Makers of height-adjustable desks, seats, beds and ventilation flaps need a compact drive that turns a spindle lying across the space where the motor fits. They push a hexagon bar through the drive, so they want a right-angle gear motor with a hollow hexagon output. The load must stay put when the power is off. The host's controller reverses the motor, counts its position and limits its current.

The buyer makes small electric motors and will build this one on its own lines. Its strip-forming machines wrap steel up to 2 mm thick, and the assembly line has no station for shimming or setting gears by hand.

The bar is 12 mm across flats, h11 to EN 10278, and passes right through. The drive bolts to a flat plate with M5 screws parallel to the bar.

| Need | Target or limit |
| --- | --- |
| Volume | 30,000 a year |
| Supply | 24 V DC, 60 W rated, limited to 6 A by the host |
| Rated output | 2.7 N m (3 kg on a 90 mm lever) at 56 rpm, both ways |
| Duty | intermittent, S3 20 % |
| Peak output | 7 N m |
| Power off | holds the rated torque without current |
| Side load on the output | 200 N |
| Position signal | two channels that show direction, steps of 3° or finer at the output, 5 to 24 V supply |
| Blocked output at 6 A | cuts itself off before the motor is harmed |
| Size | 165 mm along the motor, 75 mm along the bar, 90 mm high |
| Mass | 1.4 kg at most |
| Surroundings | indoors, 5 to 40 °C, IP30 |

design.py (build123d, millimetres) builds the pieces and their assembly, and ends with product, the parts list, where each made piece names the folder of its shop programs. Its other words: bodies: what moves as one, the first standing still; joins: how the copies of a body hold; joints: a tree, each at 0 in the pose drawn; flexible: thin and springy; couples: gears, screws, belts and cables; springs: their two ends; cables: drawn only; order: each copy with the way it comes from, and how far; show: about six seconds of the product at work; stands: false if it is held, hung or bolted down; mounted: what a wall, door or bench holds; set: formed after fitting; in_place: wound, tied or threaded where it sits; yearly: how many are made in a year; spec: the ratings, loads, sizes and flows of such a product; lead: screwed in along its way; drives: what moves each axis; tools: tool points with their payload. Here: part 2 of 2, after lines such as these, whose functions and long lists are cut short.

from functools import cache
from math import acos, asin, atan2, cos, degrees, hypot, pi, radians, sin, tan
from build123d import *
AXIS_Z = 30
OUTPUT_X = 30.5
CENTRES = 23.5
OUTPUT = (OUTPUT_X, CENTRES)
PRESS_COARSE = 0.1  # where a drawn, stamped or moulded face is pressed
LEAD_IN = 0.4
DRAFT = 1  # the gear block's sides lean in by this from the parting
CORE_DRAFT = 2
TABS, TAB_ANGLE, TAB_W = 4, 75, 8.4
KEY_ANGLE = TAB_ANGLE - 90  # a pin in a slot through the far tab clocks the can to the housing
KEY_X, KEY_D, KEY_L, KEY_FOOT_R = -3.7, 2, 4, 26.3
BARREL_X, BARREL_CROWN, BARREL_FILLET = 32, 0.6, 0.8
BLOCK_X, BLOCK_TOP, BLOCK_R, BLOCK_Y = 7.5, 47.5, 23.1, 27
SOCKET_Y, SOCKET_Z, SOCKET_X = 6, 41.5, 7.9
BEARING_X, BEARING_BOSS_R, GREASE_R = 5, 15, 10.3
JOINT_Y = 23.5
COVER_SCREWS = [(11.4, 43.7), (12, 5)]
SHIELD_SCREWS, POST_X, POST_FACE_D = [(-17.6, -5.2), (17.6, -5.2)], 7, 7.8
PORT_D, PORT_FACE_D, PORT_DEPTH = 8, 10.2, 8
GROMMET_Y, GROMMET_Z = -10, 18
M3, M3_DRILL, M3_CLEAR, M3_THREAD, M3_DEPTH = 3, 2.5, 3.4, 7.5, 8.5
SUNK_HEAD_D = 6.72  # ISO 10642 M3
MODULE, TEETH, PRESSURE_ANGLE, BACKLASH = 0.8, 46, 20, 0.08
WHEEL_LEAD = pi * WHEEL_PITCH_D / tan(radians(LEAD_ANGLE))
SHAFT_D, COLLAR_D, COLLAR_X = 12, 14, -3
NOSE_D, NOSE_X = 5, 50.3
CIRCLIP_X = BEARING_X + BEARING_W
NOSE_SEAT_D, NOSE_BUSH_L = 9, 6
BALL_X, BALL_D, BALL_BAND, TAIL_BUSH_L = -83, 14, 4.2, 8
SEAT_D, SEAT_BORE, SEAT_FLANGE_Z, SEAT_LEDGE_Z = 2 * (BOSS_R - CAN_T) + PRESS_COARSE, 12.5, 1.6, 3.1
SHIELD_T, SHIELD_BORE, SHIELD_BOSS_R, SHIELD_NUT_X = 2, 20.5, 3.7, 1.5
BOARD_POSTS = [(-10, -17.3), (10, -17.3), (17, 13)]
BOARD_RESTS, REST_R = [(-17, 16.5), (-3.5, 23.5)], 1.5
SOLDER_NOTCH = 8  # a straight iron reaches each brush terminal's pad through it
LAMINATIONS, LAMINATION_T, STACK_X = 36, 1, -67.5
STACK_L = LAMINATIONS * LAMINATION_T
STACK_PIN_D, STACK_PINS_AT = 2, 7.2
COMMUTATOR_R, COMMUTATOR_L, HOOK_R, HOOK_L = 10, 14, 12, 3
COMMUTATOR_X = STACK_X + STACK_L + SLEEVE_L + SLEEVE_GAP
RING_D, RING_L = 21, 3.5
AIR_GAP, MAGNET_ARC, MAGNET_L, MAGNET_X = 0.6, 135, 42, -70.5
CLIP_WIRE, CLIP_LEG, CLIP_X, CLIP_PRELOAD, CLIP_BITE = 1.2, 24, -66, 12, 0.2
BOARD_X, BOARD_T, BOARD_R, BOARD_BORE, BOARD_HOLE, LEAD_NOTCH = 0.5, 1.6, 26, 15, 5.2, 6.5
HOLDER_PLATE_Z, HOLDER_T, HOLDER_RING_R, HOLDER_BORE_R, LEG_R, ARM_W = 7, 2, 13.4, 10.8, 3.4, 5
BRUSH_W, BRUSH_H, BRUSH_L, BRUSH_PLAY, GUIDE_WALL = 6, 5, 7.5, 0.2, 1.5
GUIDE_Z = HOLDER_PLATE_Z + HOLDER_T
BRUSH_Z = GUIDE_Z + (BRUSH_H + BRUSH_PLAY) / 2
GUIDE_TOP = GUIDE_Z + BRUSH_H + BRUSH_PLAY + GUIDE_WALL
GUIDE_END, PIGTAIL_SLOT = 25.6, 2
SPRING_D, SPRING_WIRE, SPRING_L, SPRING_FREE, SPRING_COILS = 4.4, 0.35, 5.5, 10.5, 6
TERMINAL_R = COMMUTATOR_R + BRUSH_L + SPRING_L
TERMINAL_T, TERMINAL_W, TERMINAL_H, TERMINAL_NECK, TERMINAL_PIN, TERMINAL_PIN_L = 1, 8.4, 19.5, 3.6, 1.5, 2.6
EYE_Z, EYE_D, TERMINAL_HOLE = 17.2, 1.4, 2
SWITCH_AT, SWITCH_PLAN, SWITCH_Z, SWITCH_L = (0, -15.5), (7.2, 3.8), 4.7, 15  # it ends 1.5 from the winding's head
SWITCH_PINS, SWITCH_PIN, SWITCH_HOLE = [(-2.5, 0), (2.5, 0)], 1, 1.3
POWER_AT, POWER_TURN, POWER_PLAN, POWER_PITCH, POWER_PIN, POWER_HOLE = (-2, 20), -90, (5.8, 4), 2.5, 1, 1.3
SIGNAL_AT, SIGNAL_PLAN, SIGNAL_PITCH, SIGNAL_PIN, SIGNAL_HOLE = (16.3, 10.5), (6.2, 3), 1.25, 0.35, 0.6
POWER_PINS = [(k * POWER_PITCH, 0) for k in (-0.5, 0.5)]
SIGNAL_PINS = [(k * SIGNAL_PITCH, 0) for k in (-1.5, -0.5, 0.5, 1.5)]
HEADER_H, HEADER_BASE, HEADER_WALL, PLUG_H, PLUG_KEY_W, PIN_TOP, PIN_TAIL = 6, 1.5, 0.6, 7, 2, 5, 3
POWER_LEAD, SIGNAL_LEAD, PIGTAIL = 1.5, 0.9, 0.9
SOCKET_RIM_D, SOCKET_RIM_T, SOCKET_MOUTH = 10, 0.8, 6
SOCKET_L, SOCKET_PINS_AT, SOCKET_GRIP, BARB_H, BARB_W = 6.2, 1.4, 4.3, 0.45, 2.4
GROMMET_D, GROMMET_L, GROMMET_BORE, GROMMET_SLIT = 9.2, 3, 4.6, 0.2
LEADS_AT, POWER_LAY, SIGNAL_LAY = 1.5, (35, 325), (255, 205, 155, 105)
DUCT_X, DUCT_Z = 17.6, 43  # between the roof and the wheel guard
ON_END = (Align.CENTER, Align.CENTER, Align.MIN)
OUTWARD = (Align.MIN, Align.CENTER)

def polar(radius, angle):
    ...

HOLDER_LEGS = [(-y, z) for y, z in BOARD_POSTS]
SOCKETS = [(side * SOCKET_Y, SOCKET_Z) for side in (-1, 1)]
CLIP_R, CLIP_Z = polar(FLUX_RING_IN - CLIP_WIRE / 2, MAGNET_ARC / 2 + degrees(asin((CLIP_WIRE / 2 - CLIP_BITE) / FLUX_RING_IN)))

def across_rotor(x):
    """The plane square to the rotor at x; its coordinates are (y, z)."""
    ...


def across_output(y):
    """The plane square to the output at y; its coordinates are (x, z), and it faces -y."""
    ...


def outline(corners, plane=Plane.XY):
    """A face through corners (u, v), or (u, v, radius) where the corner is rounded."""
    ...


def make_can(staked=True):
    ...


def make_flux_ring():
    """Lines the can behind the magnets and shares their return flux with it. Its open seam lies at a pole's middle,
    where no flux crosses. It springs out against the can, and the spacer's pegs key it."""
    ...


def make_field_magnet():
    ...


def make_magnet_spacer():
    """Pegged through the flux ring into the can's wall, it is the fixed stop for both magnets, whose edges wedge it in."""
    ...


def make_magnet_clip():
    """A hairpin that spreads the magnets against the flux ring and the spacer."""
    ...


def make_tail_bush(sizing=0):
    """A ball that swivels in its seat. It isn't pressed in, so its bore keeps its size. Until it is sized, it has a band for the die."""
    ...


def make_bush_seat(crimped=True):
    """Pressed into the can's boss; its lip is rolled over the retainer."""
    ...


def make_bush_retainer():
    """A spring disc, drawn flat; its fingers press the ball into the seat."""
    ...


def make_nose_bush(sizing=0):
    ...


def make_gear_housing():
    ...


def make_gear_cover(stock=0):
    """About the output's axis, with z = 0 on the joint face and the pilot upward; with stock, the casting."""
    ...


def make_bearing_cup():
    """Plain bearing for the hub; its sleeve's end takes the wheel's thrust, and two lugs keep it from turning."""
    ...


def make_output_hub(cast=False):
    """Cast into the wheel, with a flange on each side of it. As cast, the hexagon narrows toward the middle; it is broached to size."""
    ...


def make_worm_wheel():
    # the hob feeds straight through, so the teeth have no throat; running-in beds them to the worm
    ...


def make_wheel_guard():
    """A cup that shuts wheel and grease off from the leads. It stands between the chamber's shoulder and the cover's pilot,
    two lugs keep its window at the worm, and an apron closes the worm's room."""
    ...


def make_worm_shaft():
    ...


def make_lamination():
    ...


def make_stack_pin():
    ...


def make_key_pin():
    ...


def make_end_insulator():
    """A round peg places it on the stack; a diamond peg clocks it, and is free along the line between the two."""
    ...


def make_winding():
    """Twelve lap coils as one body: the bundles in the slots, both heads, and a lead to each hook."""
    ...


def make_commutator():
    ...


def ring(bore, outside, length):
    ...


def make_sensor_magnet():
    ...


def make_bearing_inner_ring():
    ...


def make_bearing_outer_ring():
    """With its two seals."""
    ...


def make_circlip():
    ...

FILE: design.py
def notched_disc(bore, notch_at):
    """The plan of end shield and board; the leads are laid into the notch from the rim."""
    with BuildSketch() as sketch:
        Circle(BOARD_R)
        SlotCenterPoint((notch_at, BOARD_R), (notch_at, GROMMET_Z), LEAD_NOTCH, mode=Mode.SUBTRACT)
        fillet(sketch.vertices().filter_by_position(Axis.Y, GROMMET_Z + 1, BOARD_R), 1)
        Circle(bore / 2, mode=Mode.SUBTRACT)
    return sketch.sketch


def make_end_shield(cast=False):
    """Shuts the bearing's seat against the worm's rearward thrust, and carries board and brush holder. z is the station along the rotor."""
    front, back = Plane.XY.offset(BEARING_X), Plane.XY.offset(BEARING_X - SHIELD_T)
    plan = notched_disc(SHIELD_BORE, GROMMET_Y)
    with BuildPart() as shield:
        with BuildSketch(front) as plate:
            add(plan)
            with PolarLocations(BOARD_R, 2):
                SlotCenterToCenter(2 * (BOARD_R - TERMINAL_R) - TERMINAL_T, SOLDER_NOTCH, mode=Mode.SUBTRACT)
            fillet(plate.vertices().filter_by(lambda v: abs(v.X) > BOARD_R - 1), 1)
        extrude(amount=-SHIELD_T, taper=CORE_DRAFT)
        for plane, places, radius, top in ((front, SHIELD_SCREWS + BOARD_POSTS, M3 + 0.2, POST_X), (back, SHIELD_SCREWS, M3 + 0.2, SHIELD_NUT_X),
                                           (back, BOARD_POSTS, SHIELD_BOSS_R, BOARD_X), (back, BOARD_RESTS, REST_R, BOARD_X)):
            with BuildSketch(plane):
                with Locations(places):
                    Circle(radius)
            extrude(amount=top - plane.origin.Z, taper=2 * CORE_DRAFT)
            fillet(shield.edges(Select.LAST).filter_by_position(Axis.Z, plane.origin.Z - 0.1, plane.origin.Z + 0.1), 0.5)
        if not cast:
            with Locations(SHIELD_SCREWS + BOARD_POSTS):
                Hole(M3 / 2)
    return shield.part


# ---------------------------------------------------------------- brush gear and electrics

def guide_bore(length):
    """The brush's guide along +x, opening outward by the slide's draft."""
    grow = 2 * length * tan(radians(0.6))
    with BuildPart() as bore:
        for x, extra in ((HOLDER_BORE_R - 1, 0), (HOLDER_BORE_R - 1 + length, grow)):
            with BuildSketch(Plane.YZ.offset(x)), Locations((0, BRUSH_Z)):
                Rectangle(BRUSH_W + BRUSH_PLAY + extra, BRUSH_H + BRUSH_PLAY + extra)
        loft()
    return bore.part


def make_brush_holder():
    plate = Plane.XY.offset(HOLDER_PLATE_Z)
    with BuildPart() as holder:
        with BuildSketch(plate):
            Circle(HOLDER_RING_R)
            for leg in HOLDER_LEGS:
                SlotCenterPoint(Vector(leg) / 2, leg, ARM_W)
            with Locations(HOLDER_LEGS):
                Circle(LEG_R)
            with Locations(SWITCH_AT):
                Rectangle(SWITCH_PLAN[0] + 2 * ARM_W, SWITCH_PLAN[1] + 2 * HOLDER_T)
                Rectangle(*(size + BRUSH_PLAY for size in SWITCH_PLAN), mode=Mode.SUBTRACT)
        extrude(amount=HOLDER_T)
        with BuildSketch(plate):
            Rectangle(2 * TERMINAL_R, BRUSH_W + 2 * GUIDE_WALL + 0.6)
            with PolarLocations(TERMINAL_R + TERMINAL_T / 2, 2):
                RectangleRounded(2 * (GUIDE_END - TERMINAL_R) - TERMINAL_T, TERMINAL_W + 2 * GUIDE_WALL + 0.4, 1)
        extrude(amount=GUIDE_TOP - HOLDER_PLATE_Z, taper=DRAFT)
        with Locations(HOLDER_LEGS):
            Cone(LEG_R - 0.15, LEG_R, HOLDER_PLATE_Z, align=ON_END)
            Cylinder(BOARD_HOLE / 2 - 0.05, 2 * (BOARD_T - 0.3))
            with Locations((0, 0, -BOARD_T)):
                Cone(M3_CLEAR / 2 - 0.05, M3_CLEAR / 2 + 0.08, GUIDE_Z + BOARD_T, align=ON_END, mode=Mode.SUBTRACT)
        with Locations(plate):
            Cone(HOLDER_BORE_R, HOLDER_BORE_R + 0.15, GUIDE_TOP - HOLDER_PLATE_Z, align=ON_END, mode=Mode.SUBTRACT)
        bore = guide_bore(GUIDE_END)
        with PolarLocations(0, 2):
            add(bore, mode=Mode.SUBTRACT)
        with BuildSketch(Plane.XY.offset(GUIDE_TOP)):
            with PolarLocations(TERMINAL_R + TERMINAL_T / 2, 2):
                Rectangle(TERMINAL_T + 0.3, TERMINAL_W + 0.4)
        extrude(amount=HOLDER_PLATE_Z - GUIDE_TOP, taper=0.6, mode=Mode.SUBTRACT)
        with BuildSketch(Plane.XY.offset(GUIDE_TOP)):
            Rectangle(2 * GUIDE_END + 2, PIGTAIL_SLOT)
        extrude(amount=-GUIDE_WALL - 0.5, mode=Mode.SUBTRACT)
    return holder.part


def make_brush():
    with BuildPart() as brush:
        with BuildSketch():
            Rectangle(COMMUTATOR_R + BRUSH_L, BRUSH_W, align=OUTWARD)
            Circle(COMMUTATOR_R, mode=Mode.SUBTRACT)
        extrude(amount=BRUSH_H / 2, both=True)
    return brush.part


def make_brush_spring():
    return ring(SPRING_D - 2 * SPRING_WIRE, SPRING_D, SPRING_L)


def terminal_corners():
    side = [(TERMINAL_PIN / 2, -TERMINAL_PIN_L, 0.5), (TERMINAL_PIN / 2, 0), (TERMINAL_NECK / 2, 0, 0.5), (TERMINAL_NECK / 2, 3, 1),
            (TERMINAL_W / 2, 6, 1), (TERMINAL_W / 2, TERMINAL_H, 2)]
    return side + [(-u, v, *r) for u, v, *r in side[::-1]]


def make_brush_terminal():
    """Shuts the guide, seats the spring, takes the pigtail in its eye and is soldered into the board."""
    with BuildPart() as terminal:
        extrude(outline(terminal_corners()), TERMINAL_T)
        with Locations((0, EYE_Z)):
            Hole(EYE_D / 2)
    return terminal.part


def board_outline():
    return notched_disc(BOARD_BORE, -GROMMET_Y)


def make_board():
    with BuildPart() as board:
        extrude(board_outline(), BOARD_T)
        with Locations(HOLDER_LEGS):
            Hole(BOARD_HOLE / 2)
        with PolarLocations(TERMINAL_R + TERMINAL_T / 2, 2):
            Hole(TERMINAL_HOLE / 2)
        with Locations(SWITCH_AT), Locations(SWITCH_PINS):
            Hole(SWITCH_HOLE / 2)
        with Locations(Pos(*POWER_AT) * Rot(Z=POWER_TURN)), Locations(POWER_PINS):
            Hole(POWER_HOLE / 2)
        with Locations(SIGNAL_AT), Locations(SIGNAL_PINS):
            Hole(SIGNAL_HOLE / 2)
    return board.part


def make_thermal_switch():
    with BuildPart() as switch:
        with BuildSketch(Plane.XY.offset(SWITCH_Z)):
            RectangleRounded(*SWITCH_PLAN, 0.8)
        extrude(amount=SWITCH_L)
        with Locations((0, 0, -PIN_TAIL)), Locations(SWITCH_PINS):
            Cylinder(SWITCH_PIN / 2, PIN_TAIL + SWITCH_Z, align=ON_END)
    return switch.part


def pin_header(plan, pins, pin_d):
    with BuildPart() as header:
        Box(*(size + 2 * HEADER_WALL for size in plan), HEADER_H, align=ON_END)
        with Locations((0, 0, HEADER_BASE)):
            Box(*plan, HEADER_H, align=ON_END, mode=Mode.SUBTRACT)
            with Locations((0, -plan[1] / 2)):
                Box(PLUG_KEY_W + 0.2, 3 * HEADER_WALL, HEADER_H, align=ON_END, mode=Mode.SUBTRACT)
        with Locations((0, 0, -PIN_TAIL)), Locations(pins):
            Cylinder(pin_d / 2, PIN_TAIL + PIN_TOP, align=ON_END)
    return header.part


def crimp_plug(plan, pins, pin_d, lead_d):
    with BuildPart() as plug:
        Box(*plan, PLUG_H, align=ON_END)
        with Locations((0, -plan[1] / 2)):
            Box(PLUG_KEY_W, 2 * HEADER_WALL, PLUG_H, align=ON_END)
        with Locations((0, 0, PLUG_H)), Locations(pins):
            CounterBoreHole(pin_d / 2, lead_d / 2 + 0.1, HEADER_BASE + PLUG_H - PIN_TOP)
    return plug.part


def make_power_header():
    return pin_header(POWER_PLAN, POWER_PINS, POWER_PIN)


def make_power_plug():
    return crimp_plug(POWER_PLAN, POWER_PINS, POWER_PIN, POWER_LEAD)


def make_signal_header():
    return pin_header(SIGNAL_PLAN, SIGNAL_PINS, SIGNAL_PIN)


def make_signal_plug():
    return crimp_plug(SIGNAL_PLAN, SIGNAL_PINS, SIGNAL_PIN, SIGNAL_LEAD)


def panel_socket(poles, pin_d):
    with BuildPart() as socket:
        Cylinder((PORT_D + PRESS_COARSE) / 2, SOCKET_L, align=ON_END)
        chamfer(socket.edges().sort_by(Axis.Z)[-1], LEAD_IN)
        with Locations((0, 0, -SOCKET_RIM_T)):
            Cylinder(SOCKET_RIM_D / 2, SOCKET_RIM_T, align=ON_END)
        fillet(socket.edges().sort_by(Axis.Z)[0], 0.3)
        with BuildSketch(Plane.XY.offset(-SOCKET_RIM_T)):
            Circle(SOCKET_MOUTH / 2)
        extrude(amount=SOCKET_L - 0.5, mode=Mode.SUBTRACT)
        with BuildSketch(Plane.XY.offset(1)):  # pins and key
            with PolarLocations(SOCKET_PINS_AT, poles, 90 + 180 / poles):
                Circle(pin_d / 2)
            with Locations((0, -SOCKET_MOUTH / 2)):
                Rectangle(1, 1.2)
        extrude(amount=SOCKET_L - 2)
        barb = [(LEAD_IN - PORT_D / 2, SOCKET_GRIP), (-BARB_H - PORT_D / 2, SOCKET_GRIP), (LEAD_IN - PORT_D / 2, SOCKET_L - 0.1)]
        extrude(outline(barb, Plane.YZ), BARB_W / 2, both=True)
    return socket.part


def make_power_socket():
    return panel_socket(2, 1.2)


def make_signal_socket():
    return panel_socket(4, 0.6)


def make_grommet():
    """Slit, so that it goes round the finished leads. Drawn free; its port squeezes it by 13 %, onto them."""
    with BuildPart() as grommet:
        Cylinder(GROMMET_D / 2, GROMMET_L, align=ON_END)
        chamfer(grommet.edges().sort_by(Axis.Z)[-1], 2 * LEAD_IN)
        with Locations((0, 0, -1)):
            Cylinder(SOCKET_RIM_D / 2, 1, align=ON_END)
        Hole(GROMMET_BORE / 2)
        Box(GROMMET_SLIT, SOCKET_RIM_D, 2 * GROMMET_L, align=(Align.CENTER, Align.MIN, Align.CENTER), mode=Mode.SUBTRACT)
    return grommet.part


def pan_head_screw(length):
    """ISO 7045 M3."""
    with BuildPart() as screw:
        section = [(0, -length), (1.15, -length), (M3 / 2, 0.36 - length), (M3 / 2, 0), (2.8, 0), (2.8, 2.4, 1.3), (0, 2.4)]
        revolve(outline(section, Plane.XZ), Axis.Z)
        with BuildSketch(Plane.XY.offset(2.4)):
            Rectangle(2.8, 0.7)
            Rectangle(0.7, 2.8)
        extrude(amount=-1.5, mode=Mode.SUBTRACT)
    return screw.part


def make_cover_screw():
    return pan_head_screw(10)


def make_holder_screw():
    return pan_head_screw(16)


def make_shield_screw(length=30):
    """ISO 10642 M3."""
    with BuildPart() as screw:
        section = [(0, -length), (1.15, -length), (M3 / 2, 0.36 - length), (M3 / 2, (M3 - SUNK_HEAD_D) / 2), (SUNK_HEAD_D / 2, 0), (0, 0)]
        revolve(outline(section, Plane.XZ), Axis.Z)
        with BuildSketch():
            RegularPolygon(1, 6, major_radius=False)
        extrude(amount=-1.1, mode=Mode.SUBTRACT)
    return screw.part


# ---------------------------------------------------------------- assembly

MOTOR = Pos(0, 0, AXIS_Z)
HUB = MOTOR * across_output(0).location * Pos(*OUTPUT)
CARD = MOTOR * Plane((BOARD_X - BOARD_T, 0, 0), x_dir=(0, -1, 0), z_dir=(-1, 0, 0)).location
BRUSH_SIDES = [CARD, CARD * Rot(Z=180)]
POWER_HEADER = CARD * Pos(*POWER_AT) * Rot(Z=POWER_TURN)
SIGNAL_HEADER = CARD * Pos(*SIGNAL_AT)


def on_rotor(x, y=0, z=0):
    return MOTOR * across_rotor(x).location * Pos(y, z)


if __name__ == "__main__":
    lamination, insulator, cup = make_lamination(), make_end_insulator(), make_bearing_cup()
    assembly = Compound(children=[
        MOTOR * make_gear_housing(),  # Gear housing
        on_rotor(0) * Rot(Z=TAB_ANGLE) * make_can(),  # Can
        on_rotor(MAGNET_X) * make_flux_ring(),  # Flux ring
        *[on_rotor(MAGNET_X) * Rot(Z=turn) * make_field_magnet() for turn in (0, 180)],  # Field magnet
        MOTOR * make_magnet_spacer(),  # Magnet spacer
        MOTOR * Pos(CLIP_X, 0, -CLIP_Z) * Rot(Z=-90) * make_magnet_clip(),  # Magnet clip
        MOTOR * Rot(X=KEY_ANGLE - 90) * Pos(KEY_X, 0, KEY_FOOT_R) * make_key_pin(),  # Key pin
        on_rotor(BALL_X) * make_bush_seat(),  # Bush seat
        on_rotor(BALL_X) * make_tail_bush(),  # Tail bush
        on_rotor(BALL_X + SEAT_LEDGE_Z) * make_bush_retainer(),  # Bush retainer
        on_rotor(NOSE_X - NOSE_BUSH_L) * make_nose_bush(),  # Nose bush
        on_rotor(BEARING_X) * make_bearing_outer_ring(),  # Bearing outer ring
        on_rotor(BEARING_X) * make_bearing_inner_ring(),  # Bearing inner ring
        on_rotor(CIRCLIP_X) * make_circlip(),  # Circlip
        on_rotor(0) * make_end_shield(),  # End shield
        *[on_rotor(BARREL_X, *at) * make_shield_screw() for at in SHIELD_SCREWS],  # Shield screw
        on_rotor(0) * make_worm_shaft(),  # Worm shaft
        *[on_rotor(STACK_X + STACK_L - (k + 1) * LAMINATION_T) * lamination for k in range(LAMINATIONS)],  # Lamination
        *[on_rotor(STACK_X, side * STACK_PINS_AT) * make_stack_pin() for side in (-1, 1)],  # Stack pin
        on_rotor(STACK_X + STACK_L) * insulator,  # End insulator-1
        on_rotor(STACK_X) * Rot(X=180) * insulator,  # End insulator-2
        on_rotor(STACK_X) * make_winding(),  # Winding
        on_rotor(COMMUTATOR_X) * make_commutator(),  # Commutator
        on_rotor(COLLAR_X - RING_L) * make_sensor_magnet(),  # Sensor magnet
        CARD * Pos(0, 0, -BOARD_T) * make_board(),  # Board
        CARD * make_brush_holder(),  # Brush holder
        *[CARD * Pos(*leg, GUIDE_Z) * make_holder_screw() for leg in HOLDER_LEGS],  # Holder screw
        *[side * Pos(0, 0, BRUSH_Z) * make_brush() for side in BRUSH_SIDES],  # Brush
        *[side * Pos(TERMINAL_R - SPRING_L, 0, BRUSH_Z) * Rot(Y=90) * make_brush_spring() for side in BRUSH_SIDES],  # Brush spring
        *[side * Plane.YZ.offset(TERMINAL_R).location * make_brush_terminal() for side in BRUSH_SIDES],  # Brush terminal
        CARD * Pos(*SWITCH_AT) * make_thermal_switch(),  # Thermal switch
        POWER_HEADER * make_power_header(),  # Power header
        POWER_HEADER * Pos(0, 0, HEADER_BASE) * make_power_plug(),  # Power plug
        SIGNAL_HEADER * make_signal_header(),  # Signal header
        SIGNAL_HEADER * Pos(0, 0, HEADER_BASE) * make_signal_plug(),  # Signal plug
        on_rotor(SOCKET_X, *SOCKETS[0]) * make_power_socket(),  # Power socket
        on_rotor(SOCKET_X, *SOCKETS[1]) * make_signal_socket(),  # Signal socket
        on_rotor(SOCKET_X, GROMMET_Y, GROMMET_Z) * make_grommet(),  # Grommet
        HUB * make_wheel_guard(),  # Wheel guard
        HUB * make_output_hub(),  # Output hub
        HUB * make_worm_wheel(),  # Worm wheel
        HUB * cup,  # Bearing cup-1
        HUB * Rot(X=180) * cup,  # Bearing cup-2
        HUB * Pos(0, 0, -JOINT_Y) * make_gear_cover(),  # Gear cover
        *[MOTOR * Pos(x, BLOCK_Y, z) * Rot(X=-90) * make_cover_screw() for x, z in COVER_SCREWS],  # Cover screw
    ])


def waypoint(frame, at, way):
    """A cable's point and direction, given in a frame."""
    start, end = (frame * Pos(*at)).position, (frame * Pos(*at) * Pos(*way)).position
    return ["frame", list(start), list((end - start).normalized())]


def lead(d, colour, lay, socket_end, contact):
    """From a socket, down behind the wheel guard, through the grommet and the notches of end shield and board, and in a bow to its plug."""
    aside, up = polar(LEADS_AT, lay)
    y, z = GROMMET_Y + aside, GROMMET_Z + up
    mouth = (contact * Pos(0, 0, HEADER_BASE + PLUG_H)).position - MOTOR.position
    notch = Vector(mouth.X, y, z)
    crest = (notch + mouth) / 2 - Vector((mouth - notch).length / 2, 0, 0)
    return {"d": d, "finish": f"{colour} plastic", "through": [
        *socket_end, waypoint(MOTOR, (16.5 - 0.7 * up, y, 24), (-0.1, 0, -1)),
        *(waypoint(MOTOR, (x, y, z), (-1, 0, 0)) for x in (SOCKET_X + GROMMET_L, notch.X)), waypoint(MOTOR, crest, mouth - notch),
        *(waypoint(contact, (0, 0, w), (0, 0, -1)) for w in (HEADER_BASE + PLUG_H, PIN_TOP))]}


def power_lead(colour, lay, side, place):
    socket_end = [waypoint(MOTOR, (SOCKET_X + SOCKET_L, side * SOCKET_PINS_AT - SOCKET_Y, SOCKET_Z), (1, -0.6, 0)),
                  waypoint(MOTOR, (17.2 + 0.4 * side, 0.9 * side - 8.6, SOCKET_Z - 0.8), (0.6, -0.7, -0.5)),
                  waypoint(MOTOR, (18.8 + 0.8 * side, 0.5 * side - 10.4, 35), (0, 0, -1))]
    return lead(POWER_LEAD, colour, lay, socket_end, POWER_HEADER * Pos(*place))


def signal_lead(colour, lay, pole, place):
    """It first crosses to the near side in the duct above the wheel guard."""
    (y, z), (along, up) = polar(SOCKET_PINS_AT, pole), polar(0.7, pole)
    socket_end = [waypoint(MOTOR, (SOCKET_X + SOCKET_L, SOCKET_Y + y, SOCKET_Z + z), (1, -0.3, 0.3)),
                  *(waypoint(MOTOR, (DUCT_X + along, w, DUCT_Z + up), (0, -1, 0)) for w in (1, -9)),
                  waypoint(MOTOR, (DUCT_X + along - 0.6, -13 - up, DUCT_Z - 4), (-0.2, 0, -1))]
    return lead(SIGNAL_LEAD, colour, lay, socket_end, SIGNAL_HEADER * Pos(*place))


POWER_LEADS = list(map(power_lead, ("red", "black"), POWER_LAY, (-1, 1), POWER_PINS))
SIGNAL_LEADS = list(map(signal_lead, ("yellow", "brown", "green", "blue"), SIGNAL_LAY, (315, 45, 135, 225), SIGNAL_PINS))
# each pigtail's bow pays out 3 mm as its brush wears
PIGTAILS = [{"d": PIGTAIL, "finish": "copper", "through": [
    waypoint(side, (COMMUTATOR_R + BRUSH_L - 2, 0, BRUSH_Z + BRUSH_H / 2), (0, 0, 1)),
    waypoint(side, (COMMUTATOR_R + BRUSH_L + 1, 0, EYE_Z + 2), (1, 0, 0)),
    *(waypoint(side, (r, 0, EYE_Z), (1, 0, 0)) for r in (TERMINAL_R, TERMINAL_R + TERMINAL_T))]} for side in BRUSH_SIDES]

STACK = [f"Lamination-{k + 1}" for k in range(LAMINATIONS)]
REAR, NOSE, FAR, NEAR = [-1, 0, 0], [1, 0, 0], [0, 1, 0], [0, -1, 0]
HUB_CENTRE = [OUTPUT_X, 0, AXIS_Z + CENTRES]


def put(way, travel, *copies):
    return {"put": list(copies), "from": way, "travel": travel}


product = {
    "name": "Right-angle worm gear motor, 24 V DC, hollow hexagon output",
    "yearly": 30000,
    "pieces": {
        "Gear housing": {"folder": "gear_housing", "material": "aluminium A380", "finish": "#262626 paint"},
        "Gear cover": {"folder": "gear_cover", "material": "aluminium A380", "finish": "#262626 paint"},
        "Can": {"folder": "can", "material": "steel DC01", "finish": "blackened steel", "set": True},  # zinc plated and passivated black
        "Flux ring": {"folder": "flux_ring", "material": "steel DC01", "finish": "steel"},
        "Magnet clip": {"folder": "magnet_clip", "material": "spring steel", "finish": "steel", "flexible": True},
        "Magnet spacer": {"folder": "magnet_spacer", "material": "PA6-GF30", "finish": "black plastic"},

        "Bush seat": {"folder": "bush_seat", "material": "mild steel S235", "finish": "steel", "set": True},
        "Bush retainer": {"folder": "bush_retainer", "material": "spring steel", "finish": "steel", "flexible": True},
        "Tail bush": {"folder": "tail_bush", "material": "sintered bronze", "finish": "bronze"},
        "Nose bush": {"folder": "nose_bush", "material": "sintered bronze", "finish": "bronze"},
        "End shield": {"folder": "end_shield", "material": "aluminium A380", "finish": "aluminium"},
        "Worm shaft": {"folder": "worm_shaft", "material": "steel C45", "finish": "steel"},
        "Lamination": {"folder": "lamination", "material": "steel DC01", "finish": "steel"},
        "End insulator": {"folder": "end_insulator", "material": "PA6-GF30", "finish": "white plastic"},
        "Board": {"folder": "board", "material": "FR4", "finish": "green plastic"},
        "Brush holder": {"folder": "brush_holder", "material": "PBT-GF30 V0", "finish": "brown plastic"},
        "Brush spring": {"folder": "brush_spring", "material": "spring steel", "finish": "steel"},
        "Brush terminal": {"folder": "brush_terminal", "material": "brass C260", "finish": "brass"},
        "Output hub": {"folder": "output_hub", "material": "zinc", "finish": "#a8a8a8 zinc"},
        "Worm wheel": {"folder": "worm_wheel", "material": "phosphor bronze", "finish": "bronze"},
        "Wheel guard": {"folder": "wheel_guard", "material": "PA6-GF30", "finish": "black plastic"},
        "Bearing cup": {"folder": "bearing_cup", "material": "acetal (POM)", "finish": "#a2a2a2 plastic"},
        # a grade of high coercivity, which bears the full current of a start or a shorted stop
        "Field magnet": {"bought": "ferrite arc magnet Y28H-2, R26.5 x R22.1 x 42, 135 deg, motor stator pole", "material": "ferrite", "finish": "dark grey plastic", "grams": 51},
        # only wire and liners are bought: the maker winds, varnishes and balances the armature
        "Winding": {"bought": "enamelled copper wire 0.56 with slot liners, 12 coils of 30 turns, motor armature 24 V 60 W", "material": "copper", "finish": "copper", "grams": 121},
        "Commutator": {"bought": "hook commutator, 12 bars, 20 x 10 x 14, with a locating lug", "material": "copper", "finish": "copper", "grams": 15},
        "Sensor magnet": {"bought": "bonded ferrite ring magnet 21 x 12.1 x 3.5, two poles on its face", "material": "ferrite", "finish": "dark grey plastic", "grams": 3},
        "Brush": {"bought": "copper-graphite brush 6 x 5 x 8 with pigtail, 8 A", "material": "copper graphite", "finish": "dark grey plastic", "grams": 0.8},
        "Bearing outer ring": {"bought": "BEARING 6901"},
        "Bearing inner ring": {"bought": "BEARING 6901"},
        "Thermal switch": {"bought": "bimetal thermal cut-out, current-sensing, self-holding until the power is removed, 130 C, 24 V 12 A", "material": "PBT-GF30", "finish": "black plastic", "grams": 1.5},
        "Power header": {"bought": "shrouded pin header, 2 ways, 2.5 mm, 8 A", "material": "PA6", "finish": "white plastic", "grams": 0.6},
        "Power plug": {"bought": "keyed crimp plug, 2 ways, 2.5 mm, 8 A", "material": "PA6", "finish": "orange plastic", "grams": 0.8},
        "Signal header": {"bought": "shrouded pin header, 4 ways, 1.25 mm, 1 A", "material": "PA6", "finish": "white plastic", "grams": 0.2},
        "Signal plug": {"bought": "keyed crimp plug, 4 ways, 1.25 mm, 1 A", "material": "PA6", "finish": "white plastic", "grams": 0.3},
        "Power socket": {"bought": "snap-in panel socket 8 mm, keyed, 2 poles, 24 V 7 A", "material": "PA6", "finish": "#262626 plastic", "grams": 0.6},
        "Signal socket": {"bought": "snap-in panel socket 8 mm, keyed, 4 poles, 1 A", "material": "PA6", "finish": "#262626 plastic", "grams": 0.5},
        "Grommet": {"bought": "split grommet for an 8 mm hole", "material": "rubber NBR", "finish": "black rubber", "grams": 0.3},
        "Stack pin": {"bought": "coiled spring pin DIN 7343 2 x 36", "material": "spring steel", "finish": "steel", "grams": 0.6},
        "Key pin": {"bought": "ISO2338 2x4"},
        "Circlip": {"bought": "DIN6799 9"},
        # all screws come with a locking patch on the thread
        "Shield screw": {"bought": "ISO10642 M3x30"},
        "Holder screw": {"bought": "ISO7045 M3x16"},
        "Cover screw": {"bought": "ISO7045 M3x10"},
    },
    "bodies": {
        "frame": ["Gear housing-1"],
        "rotor": ["Worm shaft-1", *STACK, "Stack pin-1", "Stack pin-2", "End insulator-1", "End insulator-2", "Winding-1", "Commutator-1",
                  "Sensor magnet-1", "Bearing inner ring-1", "Circlip-1"],
        "output": ["Output hub-1", "Worm wheel-1"],
    },
    "joins": [
        ["Can-1", "Gear housing-1", "press"], ["Can-1", "Gear housing-1", "stake"],
        ["Key pin-1", "Gear housing-1", "press"], ["Nose bush-1", "Gear housing-1", "press"],
        ["Bush seat-1", "Can-1", "press"], ["Bush seat-1", "Bush retainer-1", "stake"], ["Bush retainer-1", "Tail bush-1", "clamp"],
        *[[f"Field magnet-{k}", "Flux ring-1", "glue"] for k in (1, 2)],
        # the fit only centres the cups: their lugs key them, and seat and wheel shut them in
        ["Bearing cup-1", "Gear housing-1", "press"], ["Bearing cup-2", "Gear cover-1", "press"],
        *[[copy, "Worm shaft-1", "press"] for copy in (*STACK, "Commutator-1", "Bearing inner ring-1")],
        *[[f"Stack pin-{k}", sheet, "press"] for k in (1, 2) for sheet in (STACK[0], STACK[-1])],
        ["End insulator-1", STACK[0], "press"], ["End insulator-2", STACK[-1], "press"],
        ["Sensor magnet-1", "Worm shaft-1", "glue"],
        ["Winding-1", "Commutator-1", "solder"],  # the hooks are hot-staked over the wire
        ["Output hub-1", "Worm wheel-1", "overmould"],
        *[[copy, "Board-1", "solder"] for copy in ("Brush terminal-1", "Brush terminal-2", "Thermal switch-1", "Power header-1", "Signal header-1")],
        ["Power plug-1", "Power header-1", "press"], ["Signal plug-1", "Signal header-1", "press"],  # held by their contact springs
        *[[copy, "Gear housing-1", how] for copy in ("Power socket-1", "Signal socket-1") for how in ("press", "snap")],
        ["Grommet-1", "Gear housing-1", "press"],
    ],
    "joints": [
        {"name": "output", "type": "hinge", "on": "frame", "moves": "output", "at": HUB_CENTRE, "axis": FAR},
        {"name": "rotor", "type": "hinge", "on": "frame", "moves": "rotor", "at": [BEARING_X, 0, AXIS_Z], "axis": NOSE},
    ],
    "couples": [{"follows": "rotor", "drive": "output", "ratio": TEETH, "between": ["Worm shaft-1", "Worm wheel-1"]}],
    "springs": [
        # the clip's legs bear on the magnets' edges over their whole length
        {"copy": "Magnet clip-1", "from": ["frame", [CLIP_X, -CLIP_R, AXIS_Z - CLIP_Z]], "to": ["frame", [CLIP_X, CLIP_R, AXIS_Z - CLIP_Z]]},
        *[{"copy": f"Brush spring-{k}", "from": waypoint(side, (TERMINAL_R - SPRING_L, 0, BRUSH_Z), NOSE)[:2],
           "to": waypoint(side, (TERMINAL_R, 0, BRUSH_Z), NOSE)[:2]} for k, side in enumerate(BRUSH_SIDES, 1)],
    ],
    # Motor: two poles, 720 conductors, 1.13 ohm; 0.070 N m/A when warm, with can and flux ring as the magnets' return path.
    #   Through 46:1 at 41 % it gives 2.7 N m at 56 rpm within 2.5 A, and 7 N m peak within the 6 A limit, for intermittent duty (S3 20 %).
    # Holding: the lead angle of 4.6 degrees locks from a friction of 0.075; greased bronze at rest has 0.1 or more. Even at 0.05
    #   the rated load puts only 0.020 N m on the rotor, less than its idle drag.
    "drives": [{"joint": "output", "by": ["Field magnet-1", "Winding-1"], "rated": 2.7, "peak": 7, "speed": 335, "brake": False}],
    "tools": [{"on": "Output hub-1", "at": [OUTPUT_X + 90, 0, AXIS_Z + CENTRES], "payload_kg": 3}],
    # Motor rail: 24 V, 2.5 A rated, 6 A peak, from the host's reversing bridge, which also has the stop function. Power socket, two
    #   leads of 0.5 mm2, power plug, J1; then the thermal switch and a choke to one terminal and a choke to the other; pigtails, brushes, winding.
    #   The switch stands at the winding's head and warms itself by 6 K/A2: it carries 2.5 A in air up to 90 C, opens at 3 A from 76 C and at
    #   4 A from 34 C, and ends a cold stall at 6 A in 25 s, when the copper has risen by 20 K.
    #   It then stays open until the power is removed, and the worm holds the load.
    # Sensor rail: 5 to 24 V, 15 mA, from the host. Signal socket, four leads of 0.14 mm2, signal plug, J2; Hall latches U1 and U2 answer on A and B.
    "cables": [*POWER_LEADS, *SIGNAL_LEADS, *PIGTAILS],
    "order": [
        # the sheets leave the die in register down a chute, and are pinned into one stack before they meet the shaft
        {"group": "stack", "steps": [
            {"put": STACK[:1]}, *[put(REAR, 5, sheet) for sheet in STACK[1:]],
            put(REAR, 40, "Stack pin-1", "Stack pin-2"), put(NOSE, 5, "End insulator-1")]},
        {"group": "shaft", "steps": [{"put": ["Worm shaft-1"]}, put(REAR, 100, "Sensor magnet-1")]},
        # the commutator is timed while it is still free: on the press's mandrel it drops onto the nest's fork only with its lug
        # in the insulator's notch; the shaft then goes through commutator and stack in one stroke
        {"group": "armature", "steps": [
            {"put": ["@stack"]}, put(NOSE, 10, "Commutator-1"), put(NOSE, 100, "@shaft"), put(REAR, 100, "End insulator-2"),
            {"put": ["Winding-1"], "in_place": "wound"}]},
        # retainer and ball are stacked on the curling die's mandrel; the seat comes down over both and its lip is closed
        {"group": "tail bearing", "steps": [{"put": ["Bush retainer-1"]}, put(REAR, 15, "Tail bush-1"), put(REAR, 15, "Bush seat-1")]},
        # a mandrel clocks the flux ring by seam and holes and takes it in, squeezed shut, down to the radius of the can's shoulder
        # the magnets are magnetised in the can, which the fixture clocks by its key slot
        {"group": "field", "steps": [
            {"put": ["Can-1"]}, put(NOSE, 100, "@tail bearing"), put(NOSE, 80, "Flux ring-1"),
            {"put": ["Magnet spacer-1"], "path": [[0, 0, -4.5], [80, 0, 0]]},
            put(NOSE, 80, "Field magnet-1", "Field magnet-2"), put(NOSE, 80, "Magnet clip-1")]},
        {"group": "card", "steps": [
            {"put": ["Board-1"]}, put(REAR, 10, "Power header-1", "Signal header-1"), put(REAR, 20, "Brush holder-1"), put(REAR, 25, "Thermal switch-1"),
            put(NOSE, 15, "End shield-1"), put(REAR, 30, "Holder screw-1", "Holder screw-2", "Holder screw-3")]},
        {"group": "cartridge", "steps": [
            {"put": ["@armature"]}, put(NOSE, 75, "@card"),
            put(NOSE, 55, "Bearing outer ring-1", "Bearing inner ring-1"), put(NEAR, 35, "Circlip-1"),
            put(NEAR, 25, "Brush-1"), put(NEAR, 20, "Brush spring-1"), {"put": ["Brush terminal-1"], "path": [[-20, 0, 0], [0, -15, 0]]},
            put(FAR, 25, "Brush-2"), put(FAR, 20, "Brush spring-2"), {"put": ["Brush terminal-2"], "path": [[-20, 0, 0], [0, 15, 0]]}]},
        {"group": "wheel", "steps": [{"put": ["Worm wheel-1"]}, put(FAR, 25, "Output hub-1")]},  # the hub is cast in place
        {"group": "cover", "steps": [{"put": ["Gear cover-1"]}, put(NEAR, 10, "Bearing cup-2")]},
        {"put": ["Gear housing-1"]},
        put(REAR, 65, "Nose bush-1"),
        put(FAR, 55, "Bearing cup-1"),
        put([0, *polar(1, KEY_ANGLE)], 25, "Key pin-1"),
        put(REAR, 25, "Power socket-1", "Signal socket-1"),  # plug first, which goes on through the empty chamber into the barrel
        put(REAR, 25, "Grommet-1"),
        put(FAR, 50, "Wheel guard-1"),
        put(REAR, 75, "@cartridge"),
        put(NOSE, 55, "Shield screw-1", "Shield screw-2"),
        {"put": ["Power plug-1", "Signal plug-1"], "path": [[-7, 0, 0], [0, 0, 25]]},
        put(REAR, 100, "@field"),
        {**put(FAR, 50, "@wheel"), "lead": WHEEL_LEAD, "at": HUB_CENTRE},  # with grease on teeth and journals
        put(FAR, 30, "@cover"),
        put(FAR, 15, "Cover screw-1", "Cover screw-2"),
    ],
    "show": [{"move": {"output": 360}, "seconds": 3, "steady": True}, {"move": {"output": 0}, "seconds": 3, "steady": True}],
    "stands": False,
    "mounted": ["Gear housing-1"],
    "spec": {
        "size": [150, 67, 77.5],
        "grams": 1150,
        "volts": 24, "watts": 60, "ip": 30,
        "mates": [["Gear housing-1", "M5"]],
        "loads": [{"joint": "output", "newton_metres": 7}, {"on": "Output hub-1", "newtons": 200, "way": [0, 0, -1], "at": HUB_CENTRE}],
    },
}
